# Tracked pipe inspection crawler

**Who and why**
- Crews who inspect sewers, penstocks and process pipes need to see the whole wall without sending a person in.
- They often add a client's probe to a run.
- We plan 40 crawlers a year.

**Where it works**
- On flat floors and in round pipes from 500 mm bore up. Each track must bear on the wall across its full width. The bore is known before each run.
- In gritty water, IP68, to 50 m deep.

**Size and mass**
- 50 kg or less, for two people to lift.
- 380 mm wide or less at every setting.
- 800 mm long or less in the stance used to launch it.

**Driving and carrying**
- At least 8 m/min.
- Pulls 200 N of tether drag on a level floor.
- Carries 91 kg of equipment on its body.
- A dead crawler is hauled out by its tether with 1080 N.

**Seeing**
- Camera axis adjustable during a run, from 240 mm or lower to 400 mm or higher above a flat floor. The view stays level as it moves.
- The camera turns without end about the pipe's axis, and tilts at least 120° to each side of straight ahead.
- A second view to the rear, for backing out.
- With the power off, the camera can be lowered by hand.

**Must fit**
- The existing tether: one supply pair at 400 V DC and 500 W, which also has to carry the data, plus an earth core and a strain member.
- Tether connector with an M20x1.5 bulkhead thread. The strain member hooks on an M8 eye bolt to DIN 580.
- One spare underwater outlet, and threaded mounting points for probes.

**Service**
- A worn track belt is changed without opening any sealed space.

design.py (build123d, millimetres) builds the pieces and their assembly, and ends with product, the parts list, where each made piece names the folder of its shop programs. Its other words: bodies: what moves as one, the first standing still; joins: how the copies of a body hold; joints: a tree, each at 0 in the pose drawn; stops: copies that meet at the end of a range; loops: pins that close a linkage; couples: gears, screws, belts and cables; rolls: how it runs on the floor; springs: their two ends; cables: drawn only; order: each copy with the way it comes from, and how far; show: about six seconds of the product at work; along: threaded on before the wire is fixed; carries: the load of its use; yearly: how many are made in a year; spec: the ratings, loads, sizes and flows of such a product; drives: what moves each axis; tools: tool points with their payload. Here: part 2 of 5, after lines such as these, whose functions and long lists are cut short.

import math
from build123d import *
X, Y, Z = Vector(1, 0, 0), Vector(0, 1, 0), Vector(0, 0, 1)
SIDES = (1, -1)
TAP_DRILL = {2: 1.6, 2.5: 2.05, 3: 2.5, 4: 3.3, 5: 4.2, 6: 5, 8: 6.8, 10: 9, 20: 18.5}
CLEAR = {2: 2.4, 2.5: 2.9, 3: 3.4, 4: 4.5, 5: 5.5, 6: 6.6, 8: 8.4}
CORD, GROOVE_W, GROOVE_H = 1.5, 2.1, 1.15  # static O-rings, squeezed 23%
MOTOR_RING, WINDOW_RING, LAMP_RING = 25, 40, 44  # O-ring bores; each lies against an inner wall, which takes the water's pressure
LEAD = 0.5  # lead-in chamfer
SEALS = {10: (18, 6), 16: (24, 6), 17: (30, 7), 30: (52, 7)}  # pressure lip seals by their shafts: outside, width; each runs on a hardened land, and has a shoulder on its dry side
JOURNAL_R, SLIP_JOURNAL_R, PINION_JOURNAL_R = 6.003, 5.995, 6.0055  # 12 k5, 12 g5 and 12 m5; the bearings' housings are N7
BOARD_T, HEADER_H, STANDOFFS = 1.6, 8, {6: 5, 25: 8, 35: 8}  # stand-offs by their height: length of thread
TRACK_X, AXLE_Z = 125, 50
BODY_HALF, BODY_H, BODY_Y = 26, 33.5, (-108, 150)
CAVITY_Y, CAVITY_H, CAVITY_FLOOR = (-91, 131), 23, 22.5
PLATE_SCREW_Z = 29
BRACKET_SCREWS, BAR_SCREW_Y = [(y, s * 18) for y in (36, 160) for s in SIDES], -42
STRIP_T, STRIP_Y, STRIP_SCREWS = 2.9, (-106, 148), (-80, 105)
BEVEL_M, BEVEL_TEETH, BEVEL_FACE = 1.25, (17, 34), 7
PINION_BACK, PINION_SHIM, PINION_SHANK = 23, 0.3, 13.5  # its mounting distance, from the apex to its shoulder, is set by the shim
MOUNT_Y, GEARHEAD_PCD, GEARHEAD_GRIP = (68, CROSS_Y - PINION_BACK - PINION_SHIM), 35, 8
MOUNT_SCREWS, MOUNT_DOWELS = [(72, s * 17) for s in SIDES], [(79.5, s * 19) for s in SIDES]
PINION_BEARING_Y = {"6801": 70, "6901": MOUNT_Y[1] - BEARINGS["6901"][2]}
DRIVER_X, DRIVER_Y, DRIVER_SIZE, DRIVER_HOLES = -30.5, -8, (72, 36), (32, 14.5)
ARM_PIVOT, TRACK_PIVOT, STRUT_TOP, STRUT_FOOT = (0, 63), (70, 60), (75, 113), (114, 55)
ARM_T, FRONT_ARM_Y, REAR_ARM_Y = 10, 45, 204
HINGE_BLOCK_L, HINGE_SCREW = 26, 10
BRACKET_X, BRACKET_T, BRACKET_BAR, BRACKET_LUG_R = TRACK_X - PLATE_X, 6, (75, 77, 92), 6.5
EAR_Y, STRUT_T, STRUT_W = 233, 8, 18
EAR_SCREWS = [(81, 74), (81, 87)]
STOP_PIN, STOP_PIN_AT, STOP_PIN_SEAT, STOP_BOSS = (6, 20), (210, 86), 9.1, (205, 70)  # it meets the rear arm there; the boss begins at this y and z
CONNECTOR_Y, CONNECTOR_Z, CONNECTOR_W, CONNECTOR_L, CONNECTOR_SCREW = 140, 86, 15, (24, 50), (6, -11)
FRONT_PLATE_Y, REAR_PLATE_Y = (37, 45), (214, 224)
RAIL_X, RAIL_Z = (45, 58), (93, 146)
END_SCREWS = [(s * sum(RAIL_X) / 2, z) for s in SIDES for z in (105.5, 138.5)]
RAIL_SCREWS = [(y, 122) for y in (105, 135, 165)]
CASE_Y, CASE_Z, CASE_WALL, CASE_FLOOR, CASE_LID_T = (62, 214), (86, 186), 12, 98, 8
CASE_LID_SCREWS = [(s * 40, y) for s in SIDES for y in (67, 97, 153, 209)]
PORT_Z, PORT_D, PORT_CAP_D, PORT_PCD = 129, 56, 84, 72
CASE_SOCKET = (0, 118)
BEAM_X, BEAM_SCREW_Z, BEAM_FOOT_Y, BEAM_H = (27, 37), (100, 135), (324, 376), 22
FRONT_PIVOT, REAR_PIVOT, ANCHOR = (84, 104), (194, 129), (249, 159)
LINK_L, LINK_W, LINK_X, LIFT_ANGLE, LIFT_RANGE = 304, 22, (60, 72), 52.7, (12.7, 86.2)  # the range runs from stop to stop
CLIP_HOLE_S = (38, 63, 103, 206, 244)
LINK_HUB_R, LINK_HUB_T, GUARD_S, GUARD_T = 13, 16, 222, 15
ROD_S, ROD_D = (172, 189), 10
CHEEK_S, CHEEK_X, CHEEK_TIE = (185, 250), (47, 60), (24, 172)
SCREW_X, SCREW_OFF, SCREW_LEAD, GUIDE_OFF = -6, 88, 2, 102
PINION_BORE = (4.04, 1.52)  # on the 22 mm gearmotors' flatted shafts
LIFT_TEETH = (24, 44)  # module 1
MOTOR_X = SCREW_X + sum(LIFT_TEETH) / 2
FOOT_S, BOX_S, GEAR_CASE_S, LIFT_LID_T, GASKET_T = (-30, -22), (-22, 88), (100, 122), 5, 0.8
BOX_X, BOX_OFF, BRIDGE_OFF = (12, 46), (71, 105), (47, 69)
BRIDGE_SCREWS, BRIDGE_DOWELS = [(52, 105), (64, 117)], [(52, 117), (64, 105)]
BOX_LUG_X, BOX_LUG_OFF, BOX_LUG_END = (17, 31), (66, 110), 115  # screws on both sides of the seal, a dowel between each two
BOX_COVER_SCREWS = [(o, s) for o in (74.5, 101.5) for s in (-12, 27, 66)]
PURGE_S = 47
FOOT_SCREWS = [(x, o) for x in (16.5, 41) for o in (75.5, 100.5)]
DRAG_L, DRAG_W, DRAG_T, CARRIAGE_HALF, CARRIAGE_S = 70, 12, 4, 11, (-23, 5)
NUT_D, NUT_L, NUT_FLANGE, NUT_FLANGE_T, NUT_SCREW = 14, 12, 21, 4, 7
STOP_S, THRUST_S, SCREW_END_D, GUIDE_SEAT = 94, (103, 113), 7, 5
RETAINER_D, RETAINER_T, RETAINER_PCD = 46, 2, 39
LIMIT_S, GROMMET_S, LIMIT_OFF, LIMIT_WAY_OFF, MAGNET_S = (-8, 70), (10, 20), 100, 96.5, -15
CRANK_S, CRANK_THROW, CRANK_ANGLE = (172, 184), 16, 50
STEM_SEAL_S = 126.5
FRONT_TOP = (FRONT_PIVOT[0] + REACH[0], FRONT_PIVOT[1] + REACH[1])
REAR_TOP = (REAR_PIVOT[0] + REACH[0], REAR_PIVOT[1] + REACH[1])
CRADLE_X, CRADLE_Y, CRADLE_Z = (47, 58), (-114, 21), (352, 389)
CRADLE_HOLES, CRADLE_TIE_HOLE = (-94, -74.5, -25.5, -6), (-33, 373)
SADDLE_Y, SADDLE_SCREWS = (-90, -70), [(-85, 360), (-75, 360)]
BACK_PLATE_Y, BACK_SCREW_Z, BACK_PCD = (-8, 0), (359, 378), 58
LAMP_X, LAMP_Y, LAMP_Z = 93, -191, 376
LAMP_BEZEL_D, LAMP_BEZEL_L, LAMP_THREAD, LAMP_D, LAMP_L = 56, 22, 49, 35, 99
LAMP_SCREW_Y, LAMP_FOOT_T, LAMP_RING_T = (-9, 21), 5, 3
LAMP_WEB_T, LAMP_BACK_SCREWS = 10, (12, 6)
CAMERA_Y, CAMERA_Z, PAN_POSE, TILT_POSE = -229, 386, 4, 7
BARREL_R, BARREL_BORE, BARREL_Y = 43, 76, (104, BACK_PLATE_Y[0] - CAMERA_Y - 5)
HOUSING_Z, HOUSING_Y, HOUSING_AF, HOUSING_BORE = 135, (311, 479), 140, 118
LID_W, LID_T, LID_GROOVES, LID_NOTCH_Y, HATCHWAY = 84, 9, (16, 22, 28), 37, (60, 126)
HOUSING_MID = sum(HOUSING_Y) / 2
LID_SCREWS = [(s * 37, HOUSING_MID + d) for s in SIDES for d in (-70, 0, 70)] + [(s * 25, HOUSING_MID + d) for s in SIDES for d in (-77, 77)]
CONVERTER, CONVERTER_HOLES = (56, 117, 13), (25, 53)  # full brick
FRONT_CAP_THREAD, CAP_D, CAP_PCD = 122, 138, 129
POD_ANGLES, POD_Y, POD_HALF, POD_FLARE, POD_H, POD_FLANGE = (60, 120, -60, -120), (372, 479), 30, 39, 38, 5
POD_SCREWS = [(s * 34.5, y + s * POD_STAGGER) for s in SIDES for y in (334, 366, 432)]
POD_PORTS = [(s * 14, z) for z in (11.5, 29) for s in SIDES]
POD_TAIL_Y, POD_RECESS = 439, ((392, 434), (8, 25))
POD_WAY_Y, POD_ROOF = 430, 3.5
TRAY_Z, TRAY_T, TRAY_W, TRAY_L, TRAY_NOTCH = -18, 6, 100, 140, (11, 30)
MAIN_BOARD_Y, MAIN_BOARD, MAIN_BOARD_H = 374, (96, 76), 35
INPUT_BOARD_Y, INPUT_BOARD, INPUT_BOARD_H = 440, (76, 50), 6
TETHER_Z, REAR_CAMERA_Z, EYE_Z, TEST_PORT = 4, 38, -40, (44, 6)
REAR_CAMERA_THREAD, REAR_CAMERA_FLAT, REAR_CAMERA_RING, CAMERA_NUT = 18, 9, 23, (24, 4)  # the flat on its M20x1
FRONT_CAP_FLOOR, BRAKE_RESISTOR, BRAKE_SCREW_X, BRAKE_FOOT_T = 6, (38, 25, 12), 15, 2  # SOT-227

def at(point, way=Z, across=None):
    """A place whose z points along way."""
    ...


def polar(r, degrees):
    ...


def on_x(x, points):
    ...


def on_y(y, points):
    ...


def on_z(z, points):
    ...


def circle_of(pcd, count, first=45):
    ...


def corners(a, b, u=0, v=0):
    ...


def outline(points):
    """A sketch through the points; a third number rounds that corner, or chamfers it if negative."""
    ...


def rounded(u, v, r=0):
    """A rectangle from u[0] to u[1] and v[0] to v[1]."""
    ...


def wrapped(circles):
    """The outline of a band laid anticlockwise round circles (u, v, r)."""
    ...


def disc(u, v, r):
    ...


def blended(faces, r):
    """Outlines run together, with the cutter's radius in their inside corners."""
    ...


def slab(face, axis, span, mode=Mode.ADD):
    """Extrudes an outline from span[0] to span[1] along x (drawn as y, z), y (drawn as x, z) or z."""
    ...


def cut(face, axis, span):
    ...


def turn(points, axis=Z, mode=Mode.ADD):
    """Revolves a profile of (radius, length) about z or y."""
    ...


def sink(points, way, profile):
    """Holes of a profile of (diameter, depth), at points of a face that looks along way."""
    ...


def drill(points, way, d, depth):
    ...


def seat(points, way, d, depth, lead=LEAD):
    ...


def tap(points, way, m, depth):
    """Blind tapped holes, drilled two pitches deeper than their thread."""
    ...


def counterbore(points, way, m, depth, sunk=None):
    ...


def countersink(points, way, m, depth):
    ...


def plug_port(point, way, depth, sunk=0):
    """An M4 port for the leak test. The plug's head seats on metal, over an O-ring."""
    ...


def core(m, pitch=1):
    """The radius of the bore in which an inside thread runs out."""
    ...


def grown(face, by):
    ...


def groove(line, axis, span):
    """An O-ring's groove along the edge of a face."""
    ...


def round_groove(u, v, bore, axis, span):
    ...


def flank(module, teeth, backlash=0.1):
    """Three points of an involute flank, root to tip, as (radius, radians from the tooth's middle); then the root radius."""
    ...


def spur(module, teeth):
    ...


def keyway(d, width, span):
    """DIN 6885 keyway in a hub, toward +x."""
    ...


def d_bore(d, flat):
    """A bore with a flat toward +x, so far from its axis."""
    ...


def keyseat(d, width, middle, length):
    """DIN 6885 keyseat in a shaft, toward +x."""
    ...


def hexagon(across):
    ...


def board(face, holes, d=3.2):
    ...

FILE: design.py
def make_bevel_gear(k):
    """Bought as a matched pair. The apex is the origin, and the gear lies toward -z. The pinion's ground shank runs in two bearings; its D bore is loose on the motor's shaft, which gives torque only."""
    teeth, mate = BEVEL_TEETH[k], BEVEL_TEETH[1 - k]
    cone, length = math.atan2(teeth, mate), BEVEL_M * math.hypot(teeth, mate) / 2
    back = BEVEL_M * teeth / 2 / math.cos(cone)
    spot = lambda along, out: (along * math.sin(cone) + out * math.cos(cone), -along * math.cos(cone) + out * math.sin(cone))
    points, root = flank(BEVEL_M, teeth / math.cos(cone), 0.25)
    side = [(root - back - 0.6, points[0][0] * points[0][1])] + [(r * math.cos(a) - back, r * math.sin(a)) for r, a in points]
    heel = [Vector(spot(length - 0.1, out)[0], s * half, spot(length - 0.1, out)[1]) for s in SIDES for out, half in side[::s]]
    toe = 1 - BEVEL_FACE / length
    tooth = Solid.make_loft([Wire.make_polygon([v * f for v in heel]) for f in (1, toe + 0.01)], ruled=True)
    outer, inner = spot(length, root - back), spot(length * toe, (root - back) * toe)
    rim = spot(length, root - back - 1.2)
    end, bore, face = (-PINION_BACK - PINION_SHANK, 8.1, inner[1]) if k == 0 else (-17, 12.05, -8)
    hub = [(7.9, -PINION_BACK), (PINION_JOURNAL_R, -PINION_BACK), (PINION_JOURNAL_R, end, -0.3)] if k == 0 else [(12, rim[1]), (12, end)]
    with BuildPart() as p:
        turn([(bore / 2, face), *([(inner[0] - 1, face)] if k else []), inner, outer, rim, *hub, (bore / 2, end)])
        with PolarLocations(0, teeth):
            add(tooth)
        if k == 0:
            slab(rounded((3.24, 4.5), (-3, 3)), Z, (end, face))  # D bore
    return p.part


def make_motor_mount():
    """The seats of the pinion's two bearings and of the gearhead's pilot are bored in one set-up."""
    (front, back), (far, near) = MOUNT_Y, (MOUNT_Y[1] - y for y in PINION_BEARING_Y.values())
    with BuildPart() as p:
        slab(rounded((-18, CAVITY_FLOOR), (0.1 - CAVITY_H, CAVITY_H - 0.1), 2), Y, MOUNT_Y)
        sink([(0, back, 0)], Y, [(24.58, 0), (23.98, 0.3), (23.98, near), (20.98, near), (20.98, far), (20.05, far), (20.05, back - front)])
        counterbore(on_y(back, circle_of(GEARHEAD_PCD, 4)), Y, 4, back - front, back - front - GEARHEAD_GRIP)
        tap(on_x(CAVITY_FLOOR, MOUNT_SCREWS), X, 4, 5.6)
        seat(on_x(CAVITY_FLOOR, MOUNT_DOWELS), X, 3.98, 7, 0.3)
    return p.part


def make_wear_strip():
    with BuildPart() as p:
        slab(rounded((0.2 - BODY_HALF, BODY_HALF - 0.2), STRIP_Y, 1), Z, (0, STRIP_T))
        countersink([(0, y, STRIP_T) for y in STRIP_SCREWS], Z, 3, STRIP_T)
    return p.part


def make_track_board():
    with BuildPart() as p:
        board(rounded((-DRIVER_SIZE[0] / 2, DRIVER_SIZE[0] / 2), (-DRIVER_SIZE[1] / 2, DRIVER_SIZE[1] / 2), 2), corners(*DRIVER_HOLES))
    return p.part


# ================================================================ Track linkage
def track_bracket():
    back, face = BRACKET_X, BRACKET_X - BRACKET_T
    boss_x, low, top = BRACKET_BAR
    lug, r, (boss_y, boss_z) = AXLE_Z + PLATE_SCREW_Z, BRACKET_LUG_R, STOP_BOSS
    slab(outline([(BAR_SCREW_Y - r, top, 1), (EAR_Y, top), (EAR_Y, 62), (210, 62, 4), (210, 40, 4), (174, 40, 4), (168, 24, 4), (150, 24, 4), (140, 64, 4), (84, 64, 4), (80, 40, 4), (48, 40, 4), (46, 24, 4), (22, 24, 4),
                  (22, 45, 4), (-44, 45, 4), (-44, 64, 8), (22, 64, 4), (22, low, 4), (BAR_SCREW_Y + 2 * r, low, 6), (BAR_SCREW_Y + r / 2, lug - r, 6), (BAR_SCREW_Y - r, lug - r, 6)]), X, (face, back))
    slab(rounded((boss_y, EAR_Y), (boss_z, top)), X, (boss_x, face))
    cut(disc(-25.5, top + 1, 3.5), X, (face, back))  # seat of a cable tie
    drill(on_x(face, [(y, AXLE_Z + z) for y, z in BRACKET_SCREWS]), -X, CLEAR[6], BRACKET_T)
    drill([(face, BAR_SCREW_Y, lug)], -X, CLEAR[5], BRACKET_T)
    drill(on_x(face, [connector_screw()]), -X, 4, BRACKET_T)
    countersink(on_x(back, hinge_screws()), X, 5, BRACKET_T)
    seat([(boss_x, *STOP_PIN_AT)], -X, STOP_PIN[0] - 0.02, STOP_PIN_SEAT, 0.3)
    tap(on_y(EAR_Y, EAR_SCREWS), Y, 5, 10)


def connector_screw():
    return CONNECTOR_Y + CONNECTOR_SCREW[0], CONNECTOR_Z + CONNECTOR_SCREW[1]


def make_track_connector():
    """A mated pair in the track's lead; its moulded half is screwed to the bracket."""
    half, (block, length), (y, z) = CONNECTOR_W / 2, CONNECTOR_L, CONNECTOR_SCREW
    with BuildPart() as p:
        slab(outline([(0, half, 1.5), (0, z - 4.5, 4), (2 * y, z - 4.5, 4), (2 * y, -half, 2), (block, -half, 1.5), (block, half, 1.5)]), X, (-half, half))
        turn([(0, block), (half - 2, block), (half - 2, block + 4), (half - 0.5, block + 4, -0.5), (half - 0.5, length, 1.5), (0, length)], Y)
        drill([(half, y, z)], X, CLEAR[4], CONNECTOR_W)
    return p.part


def hinge_block_ys():
    return FRONT_ARM_Y + ARM_T, REAR_ARM_Y - HINGE_BLOCK_L


def hinge_screws():
    return [(y + HINGE_BLOCK_L / 2, TRACK_PIVOT[1] + s * HINGE_SCREW) for y in hinge_block_ys() for s in SIDES]


def make_left_bracket():
    with BuildPart() as p:
        track_bracket()
    return p.part


def make_right_bracket():
    with BuildPart() as p:
        track_bracket()
        mirror(about=Plane.YZ, mode=Mode.REPLACE)
    return p.part


def make_hinge_block():
    """The origin is on the hinge; its foot, at +x, is screwed to the bracket."""
    foot, half = BRACKET_X - BRACKET_T - TRACK_PIVOT[0], HINGE_SCREW + 5
    with BuildPart() as p:
        slab(outline([(foot, -half), (foot, half), (-10, half, -8), (-10, -half, -8)]), Y, (-HINGE_BLOCK_L / 2, HINGE_BLOCK_L / 2))
        drill([(0, HINGE_BLOCK_L / 2, 0)], Y, 8, HINGE_BLOCK_L)
        tap([(foot, 0, s * HINGE_SCREW) for s in SIDES], X, 5, 9.3)
    return p.part


def make_track_arm():
    """Half-lapped at the central pivot, so that a left and a right arm share one bolt."""
    u, v = TRACK_PIVOT[0] - ARM_PIVOT[0], TRACK_PIVOT[1] - ARM_PIVOT[1]
    with BuildPart() as p:
        slab(outline([(0, -10), (25, -21, 20), (u - 10, -21, 20), (u + 4, v - 7), (u - 6, v + 6), (u - 18, -4, 8), (18, -4, 8), (5, 9)]), Y, (-ARM_T / 2, ARM_T / 2))
        slab(disc(0, 0, 12), Y, (-ARM_T / 2, ARM_T / 2))
        slab(disc(u, v, 10.5), Y, (-ARM_T / 2, ARM_T / 2))
        cut(disc(0, 0, 19), Y, (0, ARM_T / 2))
        drill([(0, 0, 0)], Y, 12, ARM_T / 2)
        drill([(u, ARM_T / 2, v)], Y, 12, ARM_T)
    return p.part


def make_pivot_sleeve(length, flange, thick):
    """A little shorter than what turns on it, so that its screw clamps the joint."""
    with BuildPart() as p:
        turn([(CLEAR[8] / 2, -length), (5.97, -length, -LEAD), (5.97, 0), (flange / 2, 0), (flange / 2, thick, -0.8), (CLEAR[8] / 2, thick)])
    return p.part


def make_outer_sleeve():
    return make_pivot_sleeve(STRUT_T - 0.3, 17, 3)


def make_centre_sleeve():
    return make_pivot_sleeve(17.7, 25, 2.5)


def make_centre_nut():
    with BuildPart() as p:
        turn([(4, 0), (11, 0, -0.5), (11, 9, -1), (4, 9)])
        for s in SIDES:
            cut(rounded((s * 9.5, s * 12), (-12, 12)), Z, (3, 9))
    return p.part


def make_strut():
    length = math.dist(STRUT_TOP, STRUT_FOOT)
    with BuildPart() as p:
        slab(wrapped([(0, 0, STRUT_W / 2), (length, 0, STRUT_W / 2)]), Z, (0, STRUT_T))
        drill([(0, 0, STRUT_T), (length, 0, STRUT_T)], Z, 12, STRUT_T)
    return p.part


def make_strut_ear():
    with BuildPart() as p:
        slab(wrapped([(*EAR_SCREWS[0], 7), (*STRUT_FOOT, 9), (*EAR_SCREWS[1], 7)]), Y, (0, STRUT_T))
        drill(on_y(STRUT_T, [STRUT_FOOT]), Y, 8, STRUT_T)
        countersink(on_y(STRUT_T, EAR_SCREWS), Y, 5, STRUT_T)
        countersink(on_y(0, EAR_SCREWS), -Y, 5, STRUT_T)
    return p.part


def make_strut_post():
    """Stands the strut off the rear plate; one bolt clamps all three."""
    length = EAR_Y + STRUT_T - REAR_PLATE_Y[1]
    with BuildPart() as p:
        turn([(CLEAR[8] / 2, 0), (10, 0, -LEAD), (10, length, -LEAD), (CLEAR[8] / 2, length)])
    return p.part


# ================================================================ Chassis
CASE_ROOM = rounded((CASE_WALL - RAIL_X[0], RAIL_X[0] - CASE_WALL), (CASE_Y[0] + CASE_WALL, CASE_Y[1] - CASE_WALL), 9)
CASE_SEAL = grown(CASE_ROOM, 2.5)
INCLINOMETER_HOLES = corners(22, 40, 0, sum(CASE_Y) / 2)


def mirrored(half):
    return half + [(-u, *rest) for u, *rest in reversed(half) if u]


def make_front_plate():
    """The notch clears the front port."""
    with BuildPart() as p:
        slab(outline([(0, 101, 17)] + mirrored([(42, RAIL_Z[1], 3), (RAIL_X[1], RAIL_Z[1], 5), (RAIL_X[1], 95, 7), (38, 95, 2), (36, 102, 1.6), (31, 102, 1.6), (31, 92, 4), (0, 44, 13)])[::-1]), Y, FRONT_PLATE_Y)
        counterbore(on_y(FRONT_PLATE_Y[0], END_SCREWS), -Y, 5, 8, 4)
        drill(on_y(FRONT_PLATE_Y[0], [(x, z + (9 if z < 120 else -9)) for x, z in END_SCREWS]), -Y, 4.02, 8)
        drill(on_y(FRONT_PLATE_Y[0], [ARM_PIVOT]), -Y, 12, 8)
    return p.part


def make_rear_plate():
    x, z = STRUT_TOP
    with BuildPart() as p:
        slab(outline(mirrored([(RAIL_X[1], RAIL_Z[1], 5), (RAIL_X[1], z + 11, 4), (x + 10, z + 11, 10), (x + 10, z - 10, 10), (RAIL_X[1], 95, 6), (34, 92, 4), (0, 44, 13)])[::-1]), Y, REAR_PLATE_Y)
        counterbore(on_y(REAR_PLATE_Y[1], END_SCREWS), Y, 5, 10, 6)
        drill(on_y(REAR_PLATE_Y[0], [(u, w + (9 if w < 120 else -9)) for u, w in END_SCREWS]), -Y, 4.02, 10)
        sink(on_y(REAR_PLATE_Y[1], [ARM_PIVOT]), Y, [(26, 0), (26, 2), (12, 2), (12, 10)])
        drill(on_y(REAR_PLATE_Y[1], [(s * x, z) for s in SIDES]), Y, CLEAR[8], 10)
        drill(on_y(REAR_PLATE_Y[1], [CASE_SOCKET]), Y, 26, 10)
        countersink(on_y(REAR_PLATE_Y[0], [(s * sum(BEAM_X) / 2, w) for s in SIDES for w in BEAM_SCREW_Z]), -Y, 5, 10)
    return p.part


def make_side_rail():
    """Countersunk on both faces, so that it serves either side."""
    half, ends = (RAIL_X[1] - RAIL_X[0]) / 2, (FRONT_PLATE_Y[1], REAR_PLATE_Y[0])
    with BuildPart() as p:
        slab(rounded(ends, RAIL_Z), X, (-half, half))
        drill(on_x(half, [FRONT_PIVOT, REAR_PIVOT]), X, 8, 2 * half)
        for s, y in zip(SIDES, reversed(ends)):
            countersink(on_x(s * half, RAIL_SCREWS), s * X, 5, 2 * half)
            tap([(0, y, z) for _, z in END_SCREWS[:2]], s * Y, 5, 13.3)
            seat([(0, y, END_SCREWS[1][1] - 9)], s * Y, 3.98, 6, 0.3)
    return p.part


def make_chassis_case():
    half = RAIL_X[0]
    with BuildPart() as p:
        slab(rounded((-half, half), CASE_Y, 2), Z, CASE_Z)
        cut(CASE_ROOM, Z, (CASE_FLOOR, CASE_Z[1]))
        groove(CASE_SEAL, Z, (CASE_Z[1] - GROOVE_H, CASE_Z[1]))
        tap(on_z(CASE_Z[1], CASE_LID_SCREWS), Z, 4, 10)
        tap(on_z(CASE_FLOOR, INCLINOMETER_HOLES), Z, 3, 7)
        for s in SIDES:
            tap(on_x(s * half, RAIL_SCREWS), s * X, 5, 8.5)
        seat([(0, CASE_Y[0], PORT_Z)], -Y, PORT_D, CASE_WALL, 1)
        tap(on_y(CASE_Y[0], [(u, PORT_Z + v) for u, v in circle_of(PORT_PCD, 4, 0)]), -Y, 3, 7.5)
        drill(on_y(CASE_Y[1], [CASE_SOCKET]), Y, 10, CASE_WALL)
    return p.part


def make_chassis_lid():
    span = (CASE_Z[1], CASE_Z[1] + CASE_LID_T)
    with BuildPart() as p:
        slab(rounded((-RAIL_X[0], RAIL_X[0]), CASE_Y, 2), Z, span)
        counterbore(on_z(span[1], CASE_LID_SCREWS), Z, 4, CASE_LID_T)
        tap(on_z(span[1], [(-27, y) for y in (150, 180)]), Z, 3, 4.5)  # accessory mounts
    return p.part


def o_ring_groove(r, z):
    """The points of a radial groove in an outer diameter, toward +z."""
    return [(r, z - GROOVE_W / 2), (r - GROOVE_H + 0.05, z - GROOVE_W / 2), (r - GROOVE_H + 0.05, z + GROOVE_W / 2), (r, z + GROOVE_W / 2)]


def threaded_spigot(d, pitch, y, s):
    """What screws into a tube's end at y, toward s: an O-ring in a land, a relief, then the thread."""
    r = d / 2
    points = [(r + 0.95, 0), *o_ring_groove(r + 0.95, 2.3), (r + 0.95, 4.5), (r - 0.6 - 0.4 * pitch, 4.5), (r - 0.6 - 0.4 * pitch, 5.5 + pitch), (r, 5.5 + pitch), (r, 13, -0.7 * pitch)]
    return [(a, y + s * b, *corner) for a, b, *corner in points]


def make_port_cap():
    """Closes the port for the optional low camera."""
    r = PORT_D / 2 - 0.05
    with BuildPart() as p:
        turn([(0, -8), (r, -8, -LEAD), *o_ring_groove(r, -4), (r, 0), (PORT_CAP_D / 2, 0), (PORT_CAP_D / 2, 8, 3), (30, 8), (28, 10), (0, 10)])
        countersink(on_z(8, circle_of(PORT_PCD, 4, 0)), Z, 3, 8)
    return p.part


def make_tail_beam():
    """Carries the rear housing, and the lift's anchor pin at its top."""
    floor, back = HOUSING_Z - HOUSING_AF / 2, REAR_PLATE_Y[1]
    half = (BEAM_X[1] - BEAM_X[0]) / 2
    with BuildPart() as p:
        slab(outline([(back, 90), (240, 84, 8), (268, floor - BEAM_H, 10), (384, floor - BEAM_H, 4), (384, floor), (304, floor), (296, floor + 10, 6), (272, floor + 14, 12), (256, 100, 12),
                      (ANCHOR[0] + 7, ANCHOR[1] + 7, 6.9), (ANCHOR[0] - 7, ANCHOR[1] + 7, 6.9), (ANCHOR[0] - 9, RAIL_Z[1], 6), (back, RAIL_Z[1])]), X, (-half, half))
        drill(on_x(half, [ANCHOR]), X, CLEAR[5], 2 * half)
        tap([(0, back, z) for z in BEAM_SCREW_Z], -Y, 5, 12)
        drill([(0, y, floor) for y in BEAM_FOOT_Y], Z, CLEAR[5], BEAM_H)
    return p.part


# ================================================================ Rear housing
HATCHWAY_ROOM = rounded((-HATCHWAY[0] / 2, HATCHWAY[0] / 2), (HOUSING_MID - HATCHWAY[1] / 2, HOUSING_MID + HATCHWAY[1] / 2), 6)
LID_SEAL = grown(HATCHWAY_ROOM, 2.2)
POD_ROOM = rounded((5 - POD_HALF, POD_HALF - 5), (POD_Y[0] + 8, POD_Y[1] - 26), 6)
POD_SEAL = grown(POD_ROOM, 2.2)
TRAY_SCREWS = [(s * 20, HOUSING_Y[1] - 10) for s in SIDES]
LEDGE_R, LEDGE_L, EARTH_STUD = 52, 12, (-44, 6)
MODEM_HOLES = corners(25, 45, 0, HOUSING_MID)


def board_holes(size, y=0):
    return corners(size[0] / 2 - 4, size[1] / 2 - 4, 0, y)


def facet(angle):
    """A flat of the housing: z outward from its face, y as in the vehicle."""
    return Rot(0, angle, 0) * Pos(0, 0, HOUSING_AF / 2)


def housing_bore():
    """(radius, y) from the front: the land of the front cap's O-ring, its thread, a relief and the bore."""
    y, r, relief = HOUSING_Y[0], FRONT_CAP_THREAD / 2, core(FRONT_CAP_THREAD, 1.5)
    return [(r + 1.6, y), (r + 1, y + 1), (r + 1, y + 5), (r, y + 5), (r, y + 14), (relief, y + 14), (relief, y + 17), (HOUSING_BORE / 2, y + 17),
            (HOUSING_BORE / 2, HOUSING_Y[1] - 1), (HOUSING_BORE / 2 + 0.5, HOUSING_Y[1])]


def make_rear_housing():
    top = HOUSING_AF / 2
    with BuildPart() as p:
        slab(hexagon(HOUSING_AF), Y, HOUSING_Y)
        turn([(0, HOUSING_Y[0]), *housing_bore(), (0, HOUSING_Y[1])], Y, Mode.SUBTRACT)
        cut(HATCHWAY_ROOM, Z, (40, top))
        tap(on_z(top, LID_SCREWS), Z, 3, 7.5)
        tap([(s * sum(BEAM_X) / 2, y, -top) for s in SIDES for y in BEAM_FOOT_Y], -Z, 5, 10)
        tap(on_y(HOUSING_Y[1], circle_of(CAP_PCD, 6, 0)), Y, 4, 10)
        for angle in POD_ANGLES:
            plane = Plane(facet(angle))
            tap([plane.from_local_coords((x, y, 0)) for x, y in POD_SCREWS], plane.z_dir, 4, 8.2)
            drill([plane.from_local_coords((0, POD_WAY_Y, 0))], plane.z_dir, 20, 14)
    return p.part


def make_ribbed_lid():
    """The converter's heat sink."""
    with BuildPart() as p:
        slab(rounded((-LID_W / 2, LID_W / 2), HOUSING_Y, 3), Z, (0, LID_T))
        for x in LID_GROOVES:
            for s in SIDES:
                cut(rounded((s * x - 1.25, s * x + 1.25), HOUSING_Y), Z, (LID_T - 2, LID_T))
        for u, v in corners(LID_W / 2 + 1, LID_NOTCH_Y, 0, HOUSING_MID):
            cut(disc(u, v, 3.2), Z, (0, LID_T))  # for prying it off
        groove(LID_SEAL, Z, (0, GROOVE_H))
        counterbore(on_z(LID_T, LID_SCREWS), Z, 3, LID_T, 2.5)
        tap(on_z(0, corners(*CONVERTER_HOLES, 0, HOUSING_MID)), -Z, 3, 4.5)
    return p.part


def make_front_cap():
    """The brake resistor's heat sink. It lies on the axis, so that it doesn't matter where the thread ends."""
    r = FRONT_CAP_THREAD / 2
    with BuildPart() as p:
        turn([(0, 5), (CAP_D / 2 - 3, 5, 4), (CAP_D / 2 - 3, 0), *threaded_spigot(FRONT_CAP_THREAD, 1.5, 0, -1), (r - 7, -13), (r - 7, -FRONT_CAP_FLOOR), (0, -FRONT_CAP_FLOOR)])
        drill(on_z(5, circle_of(70, 2, 90)), Z, 6.2, 2)  # for a pin spanner
        tap([(s * BRAKE_SCREW_X, 0, -FRONT_CAP_FLOOR) for s in SIDES], -Z, 4, 7.2)
    return p.part

def make_rear_cap():
    """A ledge on its inside carries the tray, and takes the eye's blind thread."""
    r = HOUSING_BORE / 2 - 0.05
    with BuildPart() as p:
        turn([(0, -6), (r, -6, -LEAD), *o_ring_groove(r, -3), (r, 0), (CAP_D / 2 + 1, 0), (CAP_D / 2 + 1, 6, -0.5), (0, 6)])
        countersink(on_z(6, circle_of(CAP_PCD, 6, 0)), Z, 4, 6)
        drill([(0, -TETHER_Z, 6)], Z, 20, 12)
        cut(Pos(0, -REAR_CAMERA_Z) * d_bore(20.2, REAR_CAMERA_FLAT + 0.05), Z, (-6, 6))
        round_groove(0, -REAR_CAMERA_Z, REAR_CAMERA_RING, Z, (6 - GROOVE_H, 6))
        slab((disc(0, 0, LEDGE_R) & rounded((-r, r), (TRAY_T - TRAY_Z, r))).face(), Z, (-6 - LEDGE_L, -6))
        tap([(x, TRAY_T - TRAY_Z, y - HOUSING_Y[1]) for x, y in TRAY_SCREWS], -Y, 3, 7.5)
        tap([(0, -EYE_Z, 6)], Z, 8, 15)
        tap([(EARTH_STUD[0], -EARTH_STUD[1], -6)], -Z, 4, 7)
        plug_port((TEST_PORT[0], -TEST_PORT[1], 6), Z, 12)
    return p.part


def make_pod():
    """A junction box for four sockets, whose flared tail guards the housing's corner."""
    front, back = POD_Y
    with BuildPart() as p:
        body = slab(outline(mirrored([(POD_HALF, front), (POD_HALF, POD_TAIL_Y, 5.5), (POD_FLARE, POD_TAIL_Y + 10, 8), (POD_FLARE, back)])), Z, (0, POD_H))
        fillet([e for e in body.faces().sort_by(Axis.Z)[-1].edges() if abs(e.center().X) > 1], 6)
        slab(rounded((-POD_FLARE, POD_FLARE), (HOUSING_Y[0] + 5, back)), Z, (0, POD_FLANGE))
        cut(rounded((1 - POD_HALF, POD_HALF - 1), (HOUSING_Y[0], front), 3.5), Z, (0, POD_FLANGE))  # room for a socket spanner
        for s in SIDES:
            cut(rounded(*POD_RECESS, 3.5), X, (s * (POD_HALF - 2), s * POD_HALF))
            cut(rounded((back - 12, back + 5), (POD_FLANGE, POD_RECESS[1][1]), 3.5), X, (s * POD_HALF, s * POD_FLARE))
        cut(POD_ROOM, Z, (0, POD_H - POD_ROOF))
        groove(POD_SEAL, Z, (0, GROOVE_H))
        drill(on_z(POD_FLANGE, POD_SCREWS), Z, CLEAR[4], POD_FLANGE)
        drill(on_y(front, POD_PORTS), -Y, 10, 12)
    return p.part


def make_tray():
    """The lower pods' leads come up through its notches."""
    back, (deep, long) = HOUSING_Y[1] - 6, TRAY_NOTCH
    with BuildPart() as p:
        slab(rounded((-TRAY_W / 2, TRAY_W / 2), (back - TRAY_L, back), 2), Z, (-TRAY_T, 0))
        for s in SIDES:
            cut(rounded((s * (TRAY_W / 2 - deep), s * TRAY_W), (POD_WAY_Y - long / 2, POD_WAY_Y + long / 2), 5.5), Z, (-TRAY_T, 0))
        drill(on_z(0, board_holes(MAIN_BOARD, MAIN_BOARD_Y) + board_holes(INPUT_BOARD, INPUT_BOARD_Y) + MODEM_HOLES), Z, 3, TRAY_T)
        drill(on_z(0, TRAY_SCREWS), Z, CLEAR[3], TRAY_T)
    return p.part


def make_controller_board():
    with BuildPart() as p:
        board(rounded((-MAIN_BOARD[0] / 2, MAIN_BOARD[0] / 2), (-MAIN_BOARD[1] / 2, MAIN_BOARD[1] / 2), 2), board_holes(MAIN_BOARD))
    return p.part


def make_input_board():
    with BuildPart() as p:
        board(rounded((-INPUT_BOARD[0] / 2, INPUT_BOARD[0] / 2), (-INPUT_BOARD[1] / 2, INPUT_BOARD[1] / 2), 2), board_holes(INPUT_BOARD))
    return p.part


def make_rear_camera():
    with BuildPart() as p:
        turn([(0, -REAR_CAMERA_THREAD), (10, -REAR_CAMERA_THREAD, -1), (10, 0), (15, 0), (15, 30, -1), (11, 30), (11, 29), (0, 29)])
        cut(rounded((REAR_CAMERA_FLAT, 11), (-11, 11)), Z, (-REAR_CAMERA_THREAD, 0))
    return p.part


def make_camera_nut():
    across, thick = CAMERA_NUT
    with BuildPart() as p:
        slab(hexagon(across), Z, (0, thick))
        drill([(0, 0, thick)], Z, 20, thick)
    return p.part


def make_brake_resistor():
    long, wide, high = BRAKE_RESISTOR
    with BuildPart() as p:
        slab(rounded((-long / 2, long / 2), (-wide / 2, wide / 2), 2), Z, (0, high))
        for s in SIDES:
            cut(wrapped([(s * BRAKE_SCREW_X, 0, 4.2), (s * long, 0, 4.2)][::s]), Z, (BRAKE_FOOT_T, high))
        drill([(s * BRAKE_SCREW_X, 0, BRAKE_FOOT_T) for s in SIDES], Z, 4.2, BRAKE_FOOT_T)
    return p.part


def make_earth_tag():
    with BuildPart() as p:
        slab(wrapped([(0, 0, 4), (7, 0, 1.8)]), Z, (0, 0.8))
        slab(rounded((6, 12), (-1.8, 1.8)), Z, (0, 3.6))
        drill([(0, 0, 0.8)], Z, 4.3, 0.8)
    return p.part


def make_eye_bolt():
    """DIN 580 M8, for the tether's strain member."""
    with BuildPart() as p:
        turn([(0, -13), (4, -13, -0.6), (4, 0), (10, 0), (8, 6), (0, 6)])
        with Locations(at((0, 0, 19), X)):
            Torus(14, 4)
    return p.part


# ================================================================ Lift: on the rear links x is across, y is off and z is s
def link_eye(s, face):
    """A seat for the bush, and a counterbore for the shoulder screw's head."""
    sink([(face, 0, s)], X, [(17, 0), (17, face - 8), (12, face - 8), (12, face)])


def make_front_link():
    t = LINK_X[1] - LINK_X[0]
    with BuildPart() as p:
        slab(wrapped([(0, 0, LINK_W / 2), (0, LINK_L, LINK_W / 2)]), X, (0, t))
        for s in (0, LINK_L):
            link_eye(s, t)
        counterbore([(t, 0, s) for s in ROD_S], X, 5, t)
        drill([(t, 0, s) for s in (231, 253)], X, 8.5, t)  # for shorter strokes
        for k in SIDES:
            tap([(t / 2, k * LINK_W / 2, s) for s in CLIP_HOLE_S], k * Y, 3, 4)  # for cable clips
    return p.part


def make_rear_link():
    t = LINK_X[1] - LINK_X[0]
    with BuildPart() as p:
        slab(wrapped([(0, 0, LINK_W / 2), (0, LINK_L, LINK_W / 2)]), X, (0, t))
        slab(wrapped([(0, LINK_L - 22, LINK_W / 2), (0, LINK_L, LINK_HUB_R)]), X, (0, LINK_HUB_T))
        link_eye(0, t)
        link_eye(LINK_L, LINK_HUB_T)
        counterbore([(t, 0, s) for s in CHEEK_S], X, 6, t)
        drill([(t, 0, 55)], X, 5.2, t)
        drill([(t, 0, GUARD_S)], X, 6, t)
    return p.part


def make_cable_guard():
    """Keeps the lamps' leads off the near rear link and the pipe's wall."""
    with BuildPart() as p:
        slab(wrapped([(0, 0, LINK_W / 2), (16, 12, 7)]), X, (0, GUARD_T))
        chamfer(p.faces().sort_by(Axis.X)[-1].edges(), 1)
        countersink([(GUARD_T, 0, 0)], X, 6, GUARD_T)
    return p.part


def make_tie_rod(d, half, thread):
    with BuildPart() as p:
        turn([(0, -half), (d / 2, -half, -LEAD), (d / 2, half, -LEAD), (0, half)])
        for s in SIDES:
            tap([(0, 0, s * half)], s * Z, 5, thread)
    return p.part


def make_cross_rod():
    return make_tie_rod(ROD_D, LINK_X[0], 11)


def make_pivot_bush():
    """Its flange spaces the link from the rail."""
    flange = LINK_X[0] - RAIL_X[1]
    with BuildPart() as p:
        turn([(5.02, 0.1 - flange, -0.3), (9.5, 0.1 - flange), (9.5, 0), (6.03, 0), (6.03, 7.9, -LEAD), (5.02, 7.9)])
    return p.part


def make_cheek():
    """Countersunk on both faces, so that it serves either side."""
    t = CHEEK_X[1] - CHEEK_X[0]
    with BuildPart() as p:
        slab(outline([(-9, 260, 6), (-9, 176, 6), (16, 162, 8), (16, 86, 4), (38, 86, 4), (40, 99, 5), (70, 99, 4), (70, 128, 6), (38, 150, 8), (38, 188, 12), (12, 208, 10), (9, 260, 6)]), X, (0, t))
        drill([(t, 0, s) for s in CHEEK_S], X, 6, t)
        drill(on_x(t, BRIDGE_SCREWS), X, CLEAR[5], t)
        drill(on_x(t, BRIDGE_DOWELS), X, 5.02, t)
        drill([(t, 27, s) for s in (115, 131, 147)], X, 7, t)
        for s, x in zip(SIDES, (t, 0)):
            countersink([(x, *CHEEK_TIE)], s * X, 5, t)
    return p.part


def make_cheek_tie():
    return make_tie_rod(12, CHEEK_X[0], 9)


LIFT_CASE = wrapped([(SCREW_X, SCREW_OFF, 30), (MOTOR_X, SCREW_OFF, 20)])
LIFT_GEAR_ROOM = [(SCREW_X, 24), (MOTOR_X, 13.8)]
LIFT_GEAR_S = (THRUST_S[1] + RETAINER_T + 0.5, 121)
LIFT_MOTOR_SCREWS = [(MOTOR_X + u, SCREW_OFF + v, THRUST_S[1]) for u, v in circle_of(17, 3, 90)]
BOX_LUG = (BOX_X[0], BOX_LUG_X[1] + 5)
BOX_DOWELS = [(sum(BOX_LUG_X) / 2, off) for off in BOX_LUG_OFF]
FRONT_LUG_SCREWS, REAR_LUG_SCREWS = ([(x, off) for x in BOX_LUG_X] for off in BOX_LUG_OFF)


def make_gear_case():
    """Packed with grease. The boss under it holds the lip seal and the guide rod, and is the carriage's upper stop."""
    (low, top), floor, (seal, width) = GEAR_CASE_S, THRUST_S[1], SEALS[10]
    with BuildPart() as p:
        bridge = rounded((-CHEEK_X[0], CHEEK_X[0]), BRIDGE_OFF), rounded((SCREW_X, CHEEK_X[0]), (BRIDGE_OFF[0], SCREW_OFF))
        slab(blended([LIFT_CASE, *bridge, rounded((0, BOX_LUG[1]), (SCREW_OFF, BOX_LUG_END), 2)], 3.2), Z, GEAR_CASE_S)
        slab(wrapped([(SCREW_X, SCREW_OFF, CARRIAGE_HALF), (SCREW_X, GUIDE_OFF, 7)]), Z, (STOP_S, low))
        for x, r in LIFT_GEAR_ROOM:
            cut(disc(x, SCREW_OFF, r), Z, (floor, top))
        seat([(SCREW_X, SCREW_OFF, floor)], Z, 31.98, floor - THRUST_S[0])
        drill([(SCREW_X, SCREW_OFF, THRUST_S[0])], Z, 20, 0.5)
        tap([(SCREW_X + u, SCREW_OFF + v, floor) for u, v in circle_of(RETAINER_PCD, 4)], Z, 2.5, 7)
        sink([(SCREW_X, SCREW_OFF, STOP_S)], -Z, [(seal + 2 * LEAD, 0), (seal, LEAD), (seal, width), (16, width), (16, THRUST_S[0] - STOP_S)])
        sink([(MOTOR_X, SCREW_OFF, low)], -Z, [(23, 0), (23, 10), (10.05, 10), (10.05, 14)])
        countersink(LIFT_MOTOR_SCREWS, Z, 2, 3)
        seat([(SCREW_X, GUIDE_OFF, STOP_S)], -Z, 6.02, GUIDE_SEAT, 0.3)
        counterbore(on_z(top, FRONT_LUG_SCREWS), Z, 4, top - low)
        tap(on_z(low, REAR_LUG_SCREWS), -Z, 4, 10)
        seat(on_z(low, BOX_DOWELS), -Z, 3.98, 6, 0.3)
        tap(on_z(top, lift_lid_screws()), Z, 2.5, 7)
        for s in SIDES:
            tap(on_x(s * CHEEK_X[0], BRIDGE_SCREWS), s * X, 5, 8.3)
            seat(on_x(s * CHEEK_X[0], BRIDGE_DOWELS), s * X, 4.98, 8, 0.3)
    return p.part


def make_bearing_retainer():
    """Holds the thrust bearing's outer ring down when the screw pushes."""
    with BuildPart() as p:
        turn([(13, 0), (RETAINER_D / 2, 0), (RETAINER_D / 2, RETAINER_T), (13, RETAINER_T)])
        countersink(on_z(RETAINER_T, circle_of(RETAINER_PCD, 4)), Z, 2.5, RETAINER_T)
    return p.part


def make_screw_sleeve():
    """Hardened, ground and bonded on the lead screw's turned end: the lip seal's land, a flange, and the thrust bearing's journal."""
    bore, low, top = SCREW_END_D / 2 + 0.015, THRUST_S[0], THRUST_S[1] - 0.2
    with BuildPart() as p:
        turn([(bore, STOP_S - 1), (4.4, STOP_S - 1), (5, STOP_S + 0.3), (5, low - 1.5, 0.6), (7.5, low - 1.5), (7.5, low), (JOURNAL_R, low), (JOURNAL_R, top, -LEAD), (bore, top, -0.3)])
    return p.part


def lift_lid_screws():
    return [(SCREW_X + u, SCREW_OFF + v) for u, v in (polar(27, a) for a in (70, 145, 215, 290))] + [(MOTOR_X + 17, SCREW_OFF)]


def make_lift_gasket():
    with BuildPart() as p:
        slab(LIFT_CASE, Z, (0, GASKET_T))
        for x, r in LIFT_GEAR_ROOM:
            cut(disc(x, SCREW_OFF, r), Z, (0, GASKET_T))
        drill(on_z(GASKET_T, lift_lid_screws()), Z, CLEAR[2.5], GASKET_T)
    return p.part


FILLER = (MOTOR_X - 6, SCREW_OFF - 4)


def make_gear_case_lid():
    with BuildPart() as p:
        slab(LIFT_CASE, Z, (0, LIFT_LID_T))
        seat([(SCREW_X, SCREW_OFF, LIFT_LID_T)], Z, 15, LIFT_LID_T, 0.3)
        drill(on_z(LIFT_LID_T, lift_lid_screws()), Z, CLEAR[2.5], LIFT_LID_T)
        drill(on_z(LIFT_LID_T, [FILLER]), Z, 8, LIFT_LID_T)
        cut(wrapped([(4, 105, 4), (20, 103, 4)]), Z, (LIFT_LID_T - 0.5, LIFT_LID_T))  # recess for the rating plate
    return p.part


def make_filler_plate():
    """The grease plug's seat."""
    with BuildPart() as p:
        slab(rounded((-17, 17), (-8, 8), 2.5), Z, (0, 3))
        slab(disc(0, 0, 9.5), Z, (0, 3))
        drill([(0, 0, 3)], Z, CLEAR[8], 3)
        drill([(s * 14, 0, 3) for s in SIDES], Z, 2, 3)  # for locking wire
    return p.part


def make_stem_bush():
    with BuildPart() as p:
        turn([(6.025, -LIFT_LID_T, -0.4), (7.48, -LIFT_LID_T, -0.4), (7.48, 0), (9, 0), (9, 2, -0.4), (6.025, 2, -0.3)])
    return p.part


def make_crank_stem():
    """Screwed and bonded on the lead screw's end, it clamps the gear there. Its O-ring seals the gear case."""
    low, top = LIFT_GEAR_S[1], CRANK_S[0] + 5
    with BuildPart() as p:
        turn([(0, low), (6, low, -0.3), *o_ring_groove(6, STEM_SEAL_S), (6, top, -LEAD), (0, top)])
        tap([(0, 0, low)], -Z, 6, 12)
        tap([(0, 0, top)], Z, 4, 9)
        for s in SIDES:
            cut(rounded((-7, 7), (s * 4, s * 7)), Z, (CRANK_S[0], top))
    return p.part


def make_crank():
    """Lowers the lift by hand."""
    low, top = CRANK_S
    with BuildPart() as p:
        slab(wrapped([(0, 0, 8.5), (CRANK_THROW, 0, 8.5)]), Z, CRANK_S)
        chamfer(p.faces().sort_by(Axis.Z)[-1].edges(), 1)
        cut(rounded((-7, 7), (-4.05, 4.05), 1.6), Z, (low, low + 5))
        counterbore([(0, 0, top)], Z, 4, 7, 4.5)
        drill([(CRANK_THROW, 0, top)], Z, 4, top - low)
    return p.part


def make_lift_wheel():
    with BuildPart() as p:
        slab(spur(1, LIFT_TEETH[1]), Z, LIFT_GEAR_S)
        slab(disc(0, 0, 8.5), Z, (THRUST_S[1], LIFT_GEAR_S[0]))
        seat([(0, 0, LIFT_GEAR_S[1])], Z, SCREW_END_D, LIFT_GEAR_S[1] - THRUST_S[1], 0.3)
        keyway(SCREW_END_D, 2, (THRUST_S[1], LIFT_GEAR_S[1]))
    return p.part


def make_lift_pinion():
    with BuildPart() as p:
        slab(spur(1, LIFT_TEETH[0]), Z, LIFT_GEAR_S)
        cut(d_bore(*PINION_BORE), Z, LIFT_GEAR_S)
    return p.part


def make_lead_screw():
    """Tr10x2, bought with its ends turned to less than its root of 7.5."""
    r, top = SCREW_END_D / 2, LIFT_GEAR_S[1]
    with BuildPart() as p:
        turn([(0, FOOT_S[0] + 1), (3, FOOT_S[0] + 1, -0.3), (3, FOOT_S[1] + 0.3), (5, FOOT_S[1] + 0.3), (5, STOP_S - 1), (r, STOP_S - 1), (r, top - 0.5), (3, top - 0.5), (3, top + 10, -0.5), (0, top + 10)])
        keyseat(SCREW_END_D, 2, 117, 6)
    return p.part


def make_lead_nut():
    """The camera's weight bears on its flange; four screws take a load that raises the lift. The flange is the lift's lower stop."""
    half = NUT_FLANGE / 2
    with BuildPart() as p:
        slab(rounded((-half, half), (-half, half), 2), Z, (-NUT_FLANGE_T, 0))
        turn([(0, 0), (NUT_D / 2 - 0.02, 0), (NUT_D / 2 - 0.02, NUT_L, -LEAD), (0, NUT_L)])
        drill([(0, 0, NUT_L)], Z, 10.02, NUT_L + NUT_FLANGE_T)
        countersink(on_z(-NUT_FLANGE_T, corners(NUT_SCREW, NUT_SCREW)), -Z, 3, NUT_FLANGE_T)
    return p.part


def make_carriage():
    """The origin is on the screw, between the drag links' pins. Its top is the lift's upper stop."""
    low, top = CARRIAGE_S
    with BuildPart() as p:
        slab(rounded((-CARRIAGE_HALF, CARRIAGE_HALF), (-11, GUIDE_OFF - SCREW_OFF + 6), 2), Z, CARRIAGE_S)
        sink([(0, 0, low)], -Z, [(NUT_D + 0.6, 0), (NUT_D, 0.3), (NUT_D, NUT_L + 0.5), (10.6, NUT_L + 0.5), (10.6, top - low)])
        tap(on_z(low, corners(NUT_SCREW, NUT_SCREW)), -Z, 3, 9)
        drill([(0, GUIDE_OFF - SCREW_OFF, top)], Z, 6.03, top - low)
        for s in SIDES:
            drill([(s * CARRIAGE_HALF, 0, 0)], s * X, 5, CARRIAGE_HALF)
        drill([(CARRIAGE_HALF, LIMIT_OFF - SCREW_OFF, MAGNET_S)], X, 4.1, 2)
    return p.part


def make_drag_link():
    with BuildPart() as p:
        slab(wrapped([(0, 0, 7.5), (DRAG_L, 0, DRAG_W / 2)]), Z, (0, DRAG_T))
        drill([(0, 0, DRAG_T)], Z, 10, DRAG_T)
        drill([(DRAG_L, 0, DRAG_T)], Z, 6.02, DRAG_T)
    return p.part


def make_link_sleeve():
    """Joins the two drag links, and turns on the anchor pin."""
    end, gap = BEAM_X[0] - 0.2, CARRIAGE_HALF + 0.2
    a, b = SCREW_X - gap, SCREW_X + gap
    with BuildPart() as p:
        turn([(4, -end), (4.95, -end, -0.3), (4.95, a - DRAG_T - 1), (5.015, a - DRAG_T), (5.015, a), (6, a), (6, b), (5.015, b), (5.015, b + DRAG_T), (4.95, b + DRAG_T + 1), (4.95, end, -0.3), (4, end)])
    return p.part


def make_anchor_pin():
    return make_tie_rod(7.96, BEAM_X[0], 11.5)


BOX_ROOM = rounded((BOX_OFF[0] + 7, BOX_OFF[1] - 7), (BOX_S[0] + 5, BOX_S[1] - 5), 5.5)


def make_motor_box():
    top = GEAR_CASE_S[0]
    with BuildPart() as p:
        slab(rounded(BOX_X, BOX_OFF), Z, BOX_S)
        heel = BRIDGE_OFF[0] + 2
        slab(blended([disc(MOTOR_X, SCREW_OFF, MOTOR_X - BOX_X[0]), rounded(BOX_LUG, (heel, BOX_LUG_END))], 3.2), Z, (BOX_S[1], top))
        slab(outline([(heel, BOX_S[1]), (heel, BOX_S[1] - 3), (BOX_OFF[0], BOX_S[1] - 3, 8.5), (BOX_OFF[0], BOX_S[1] - 14), (SCREW_OFF, BOX_S[1])]), X, BOX_LUG)
        slab(rounded((BOX_OFF[1], BOX_LUG_END), (BOX_S[1] - 2, BOX_S[1])), X, BOX_LUG)
        drill([(MOTOR_X, SCREW_OFF, top)], Z, 23, top - BOX_S[0])
        for span in ((top - GROOVE_H, top), (BOX_S[0], BOX_S[0] + GROOVE_H)):
            round_groove(MOTOR_X, SCREW_OFF, MOTOR_RING, Z, span)
        cut(BOX_ROOM, X, (MOTOR_X, BOX_X[1]))
        tap(on_x(BOX_X[1], BOX_COVER_SCREWS), X, 2.5, 6)
        tap(on_z(top, FRONT_LUG_SCREWS), Z, 4, 10)
        drill(on_z(top, REAR_LUG_SCREWS), Z, CLEAR[4], top - BOX_S[1] + 2)
        seat(on_z(top, BOX_DOWELS), Z, 4.02, 5, 0.3)
        tap(on_z(BOX_S[0], FOOT_SCREWS), -Z, 3, 5.5)
        drill([(BOX_X[0], LIMIT_WAY_OFF, s) for s in GROMMET_S], -X, 5, 14)  # each reed switch's leads are potted in a grommet
    return p.part


def box_face():
    return rounded(BOX_OFF, BOX_S, 1)


def make_box_gasket():
    with BuildPart() as p:
        slab(box_face(), Z, (0, GASKET_T))
        cut(BOX_ROOM, Z, (0, GASKET_T))
        drill(on_z(GASKET_T, BOX_COVER_SCREWS), Z, CLEAR[2.5], GASKET_T)
    return p.part


def make_box_cover():
    with BuildPart() as p:
        slab(box_face(), Z, (0, 3))
        countersink(on_z(3, BOX_COVER_SCREWS), Z, 2.5, 3)
        drill([(SCREW_OFF, PURGE_S, 3)], Z, 5, 3)  # purge plug
    return p.part


def make_foot_plate():
    with BuildPart() as p:
        slab(outline([(SCREW_X - 10, 78, 5), (BOX_X[0], 78, 3), (BOX_X[0], BOX_OFF[0], 1), (BOX_X[1], BOX_OFF[0], 1), (BOX_X[1], BOX_OFF[1], 1), (BOX_X[0], BOX_OFF[1], 6), (SCREW_X + 6, GUIDE_OFF + 5, 4), (SCREW_X - 10, GUIDE_OFF + 5, 5)]), Z, FOOT_S)
        sink([(SCREW_X, SCREW_OFF, FOOT_S[1])], Z, [(10.56, 0), (9.96, 0.3), (9.96, 6), (7, 6), (7, 8)])
        seat([(SCREW_X, GUIDE_OFF, FOOT_S[1])], Z, 6.02, GUIDE_SEAT, 0.3)
        countersink(on_z(FOOT_S[0], FOOT_SCREWS), -Z, 3, 8)
        drill([(MOTOR_X, SCREW_OFF, FOOT_S[0])], -Z, 10, 8)
    return p.part


# ================================================================ Cradle and lamps
def make_cradle_rail():
    """The same on both faces, so that it serves either side."""
    half, (low, top) = (CRADLE_X[1] - CRADLE_X[0]) / 2, CRADLE_Z
    y, z = FRONT_TOP
    with BuildPart() as p:
        slab(outline([(CRADLE_Y[0], top), (CRADLE_Y[0], z - 11, 8), (y + 11, z - 11, 10), (y + 16, low, 6), (CRADLE_Y[1], low, 12), (CRADLE_Y[1], top, 2)]), X, (-half, half))
        drill(on_x(half, [FRONT_TOP, REAR_TOP]), X, 8, 2 * half)
        drill(on_x(half, [(LAMP_Y + LAMP_L + d, LAMP_Z) for d in LAMP_SCREW_Y]), X, 5, 2 * half)
        for s in SIDES:
            countersink([(s * half, sum(BACK_PLATE_Y) / 2, w) for w in BACK_SCREW_Z], s * X, 5, 2 * half)
            countersink(on_x(s * half, SADDLE_SCREWS), s * X, 4, 2 * half)
            cut(rounded((-58, -20), (low + 7, top - 9), 5), X, (s * half, s * (half - 3)))
        drill(on_x(half, [CRADLE_TIE_HOLE]), X, 3, 2 * half)
        tap([(0, w, top) for w in CRADLE_HOLES], Z, 4, 5)  # accessory mounts
        tap([(0, CRADLE_Y[0], top - 8)], -Y, 5, 6)
    return p.part


def make_saddle():
    with BuildPart() as p:
        slab(outline(mirrored([(CRADLE_X[0], 374), (CRADLE_X[0], 348, 6), (20, 333, 20)])), Y, SADDLE_Y)
        cut(disc(0, CAMERA_Z, BARREL_R + 0.05), Y, SADDLE_Y)
        for s in SIDES:
            tap(on_x(s * CRADLE_X[0], SADDLE_SCREWS), s * X, 4, 6.2)
    return p.part


def make_back_plate():
    with BuildPart() as p:
        slab(disc(0, CAMERA_Z, BARREL_R + 1.5), Y, BACK_PLATE_Y)
        slab(rounded((-CRADLE_X[0], CRADLE_X[0]), (CRADLE_Z[0], CRADLE_Z[1])), Y, BACK_PLATE_Y)
        drill([(0, BACK_PLATE_Y[1], CAMERA_Z)], Y, 28, 8)
        countersink(on_y(BACK_PLATE_Y[1], [(u, CAMERA_Z + v) for u, v in circle_of(BACK_PCD, 4)]), Y, 5, 8)
        for s in SIDES:
            tap([(s * CRADLE_X[0], sum(BACK_PLATE_Y) / 2, w) for w in BACK_SCREW_Z], s * X, 5, 10.3)
    return p.part


def make_lamp_bracket():
    """The origin is on the lamp's axis, at its back."""
    foot = CRADLE_X[1] - LAMP_X
    with BuildPart() as p:
        slab(rounded((LAMP_SCREW_Y[0] - 7, LAMP_SCREW_Y[1] + 7), (-10, 10), 5), X, (foot, foot + LAMP_FOOT_T))
        slab(disc(0, 0, LAMP_D / 2), Y, (0, LAMP_RING_T))
        slab(rounded((foot + LAMP_FOOT_T, -7), (-10, 10)), Y, (0, LAMP_WEB_T))
        drill([(0, LAMP_WEB_T, 0)], Y, 20, LAMP_WEB_T)
        drill(on_y(LAMP_WEB_T, corners(*LAMP_BACK_SCREWS)), Y, CLEAR[4], LAMP_WEB_T)
        countersink([(foot + LAMP_FOOT_T, y, 0) for y in LAMP_SCREW_Y], X, 5, LAMP_FOOT_T)
    return p.part


LAMP_BOARD_Y = 16.9
LAMP_MOUNT = (X + Z).normalized()  # a blind hole for an accessory, plugged by a set screw


def make_lamp_body():
    """Its front is toward -y, and its face lies behind the window."""
    r, floor = LAMP_THREAD / 2, LAMP_BOARD_Y + BOARD_T
    with BuildPart() as p:
        turn([(TAP_DRILL[10] / 2, floor), (21, floor), (21, 7), (LAMP_RING / 2, 7), (LAMP_RING / 2, 7 + GROOVE_H), (r, 7 + GROOVE_H, -0.6), (r, LAMP_BEZEL_L), (LAMP_D / 2, LAMP_BEZEL_L), (LAMP_D / 2, LAMP_L, -1),
              (5, LAMP_L), (5, LAMP_L - 11), (TAP_DRILL[10] / 2, LAMP_L - 11)], Y)
        for s in SIDES:
            cut(rounded((-12, 12), (s * 16, s * 20)), Y, (LAMP_BEZEL_L, LAMP_L - 16))
            cut(rounded((s * 16, s * 20), (-12, 12)), Y, (LAMP_BEZEL_L, LAMP_L - 16))
        tap(on_y(floor, circle_of(26, 2, 90)), -Y, 2, 5)
        tap(on_y(LAMP_L, corners(*LAMP_BACK_SCREWS)), Y, 4, 7.5)
        tap([LAMP_MOUNT * LAMP_D / 2 + Y * (LAMP_L - 4)], LAMP_MOUNT, 3, 7.5)
    return p.part
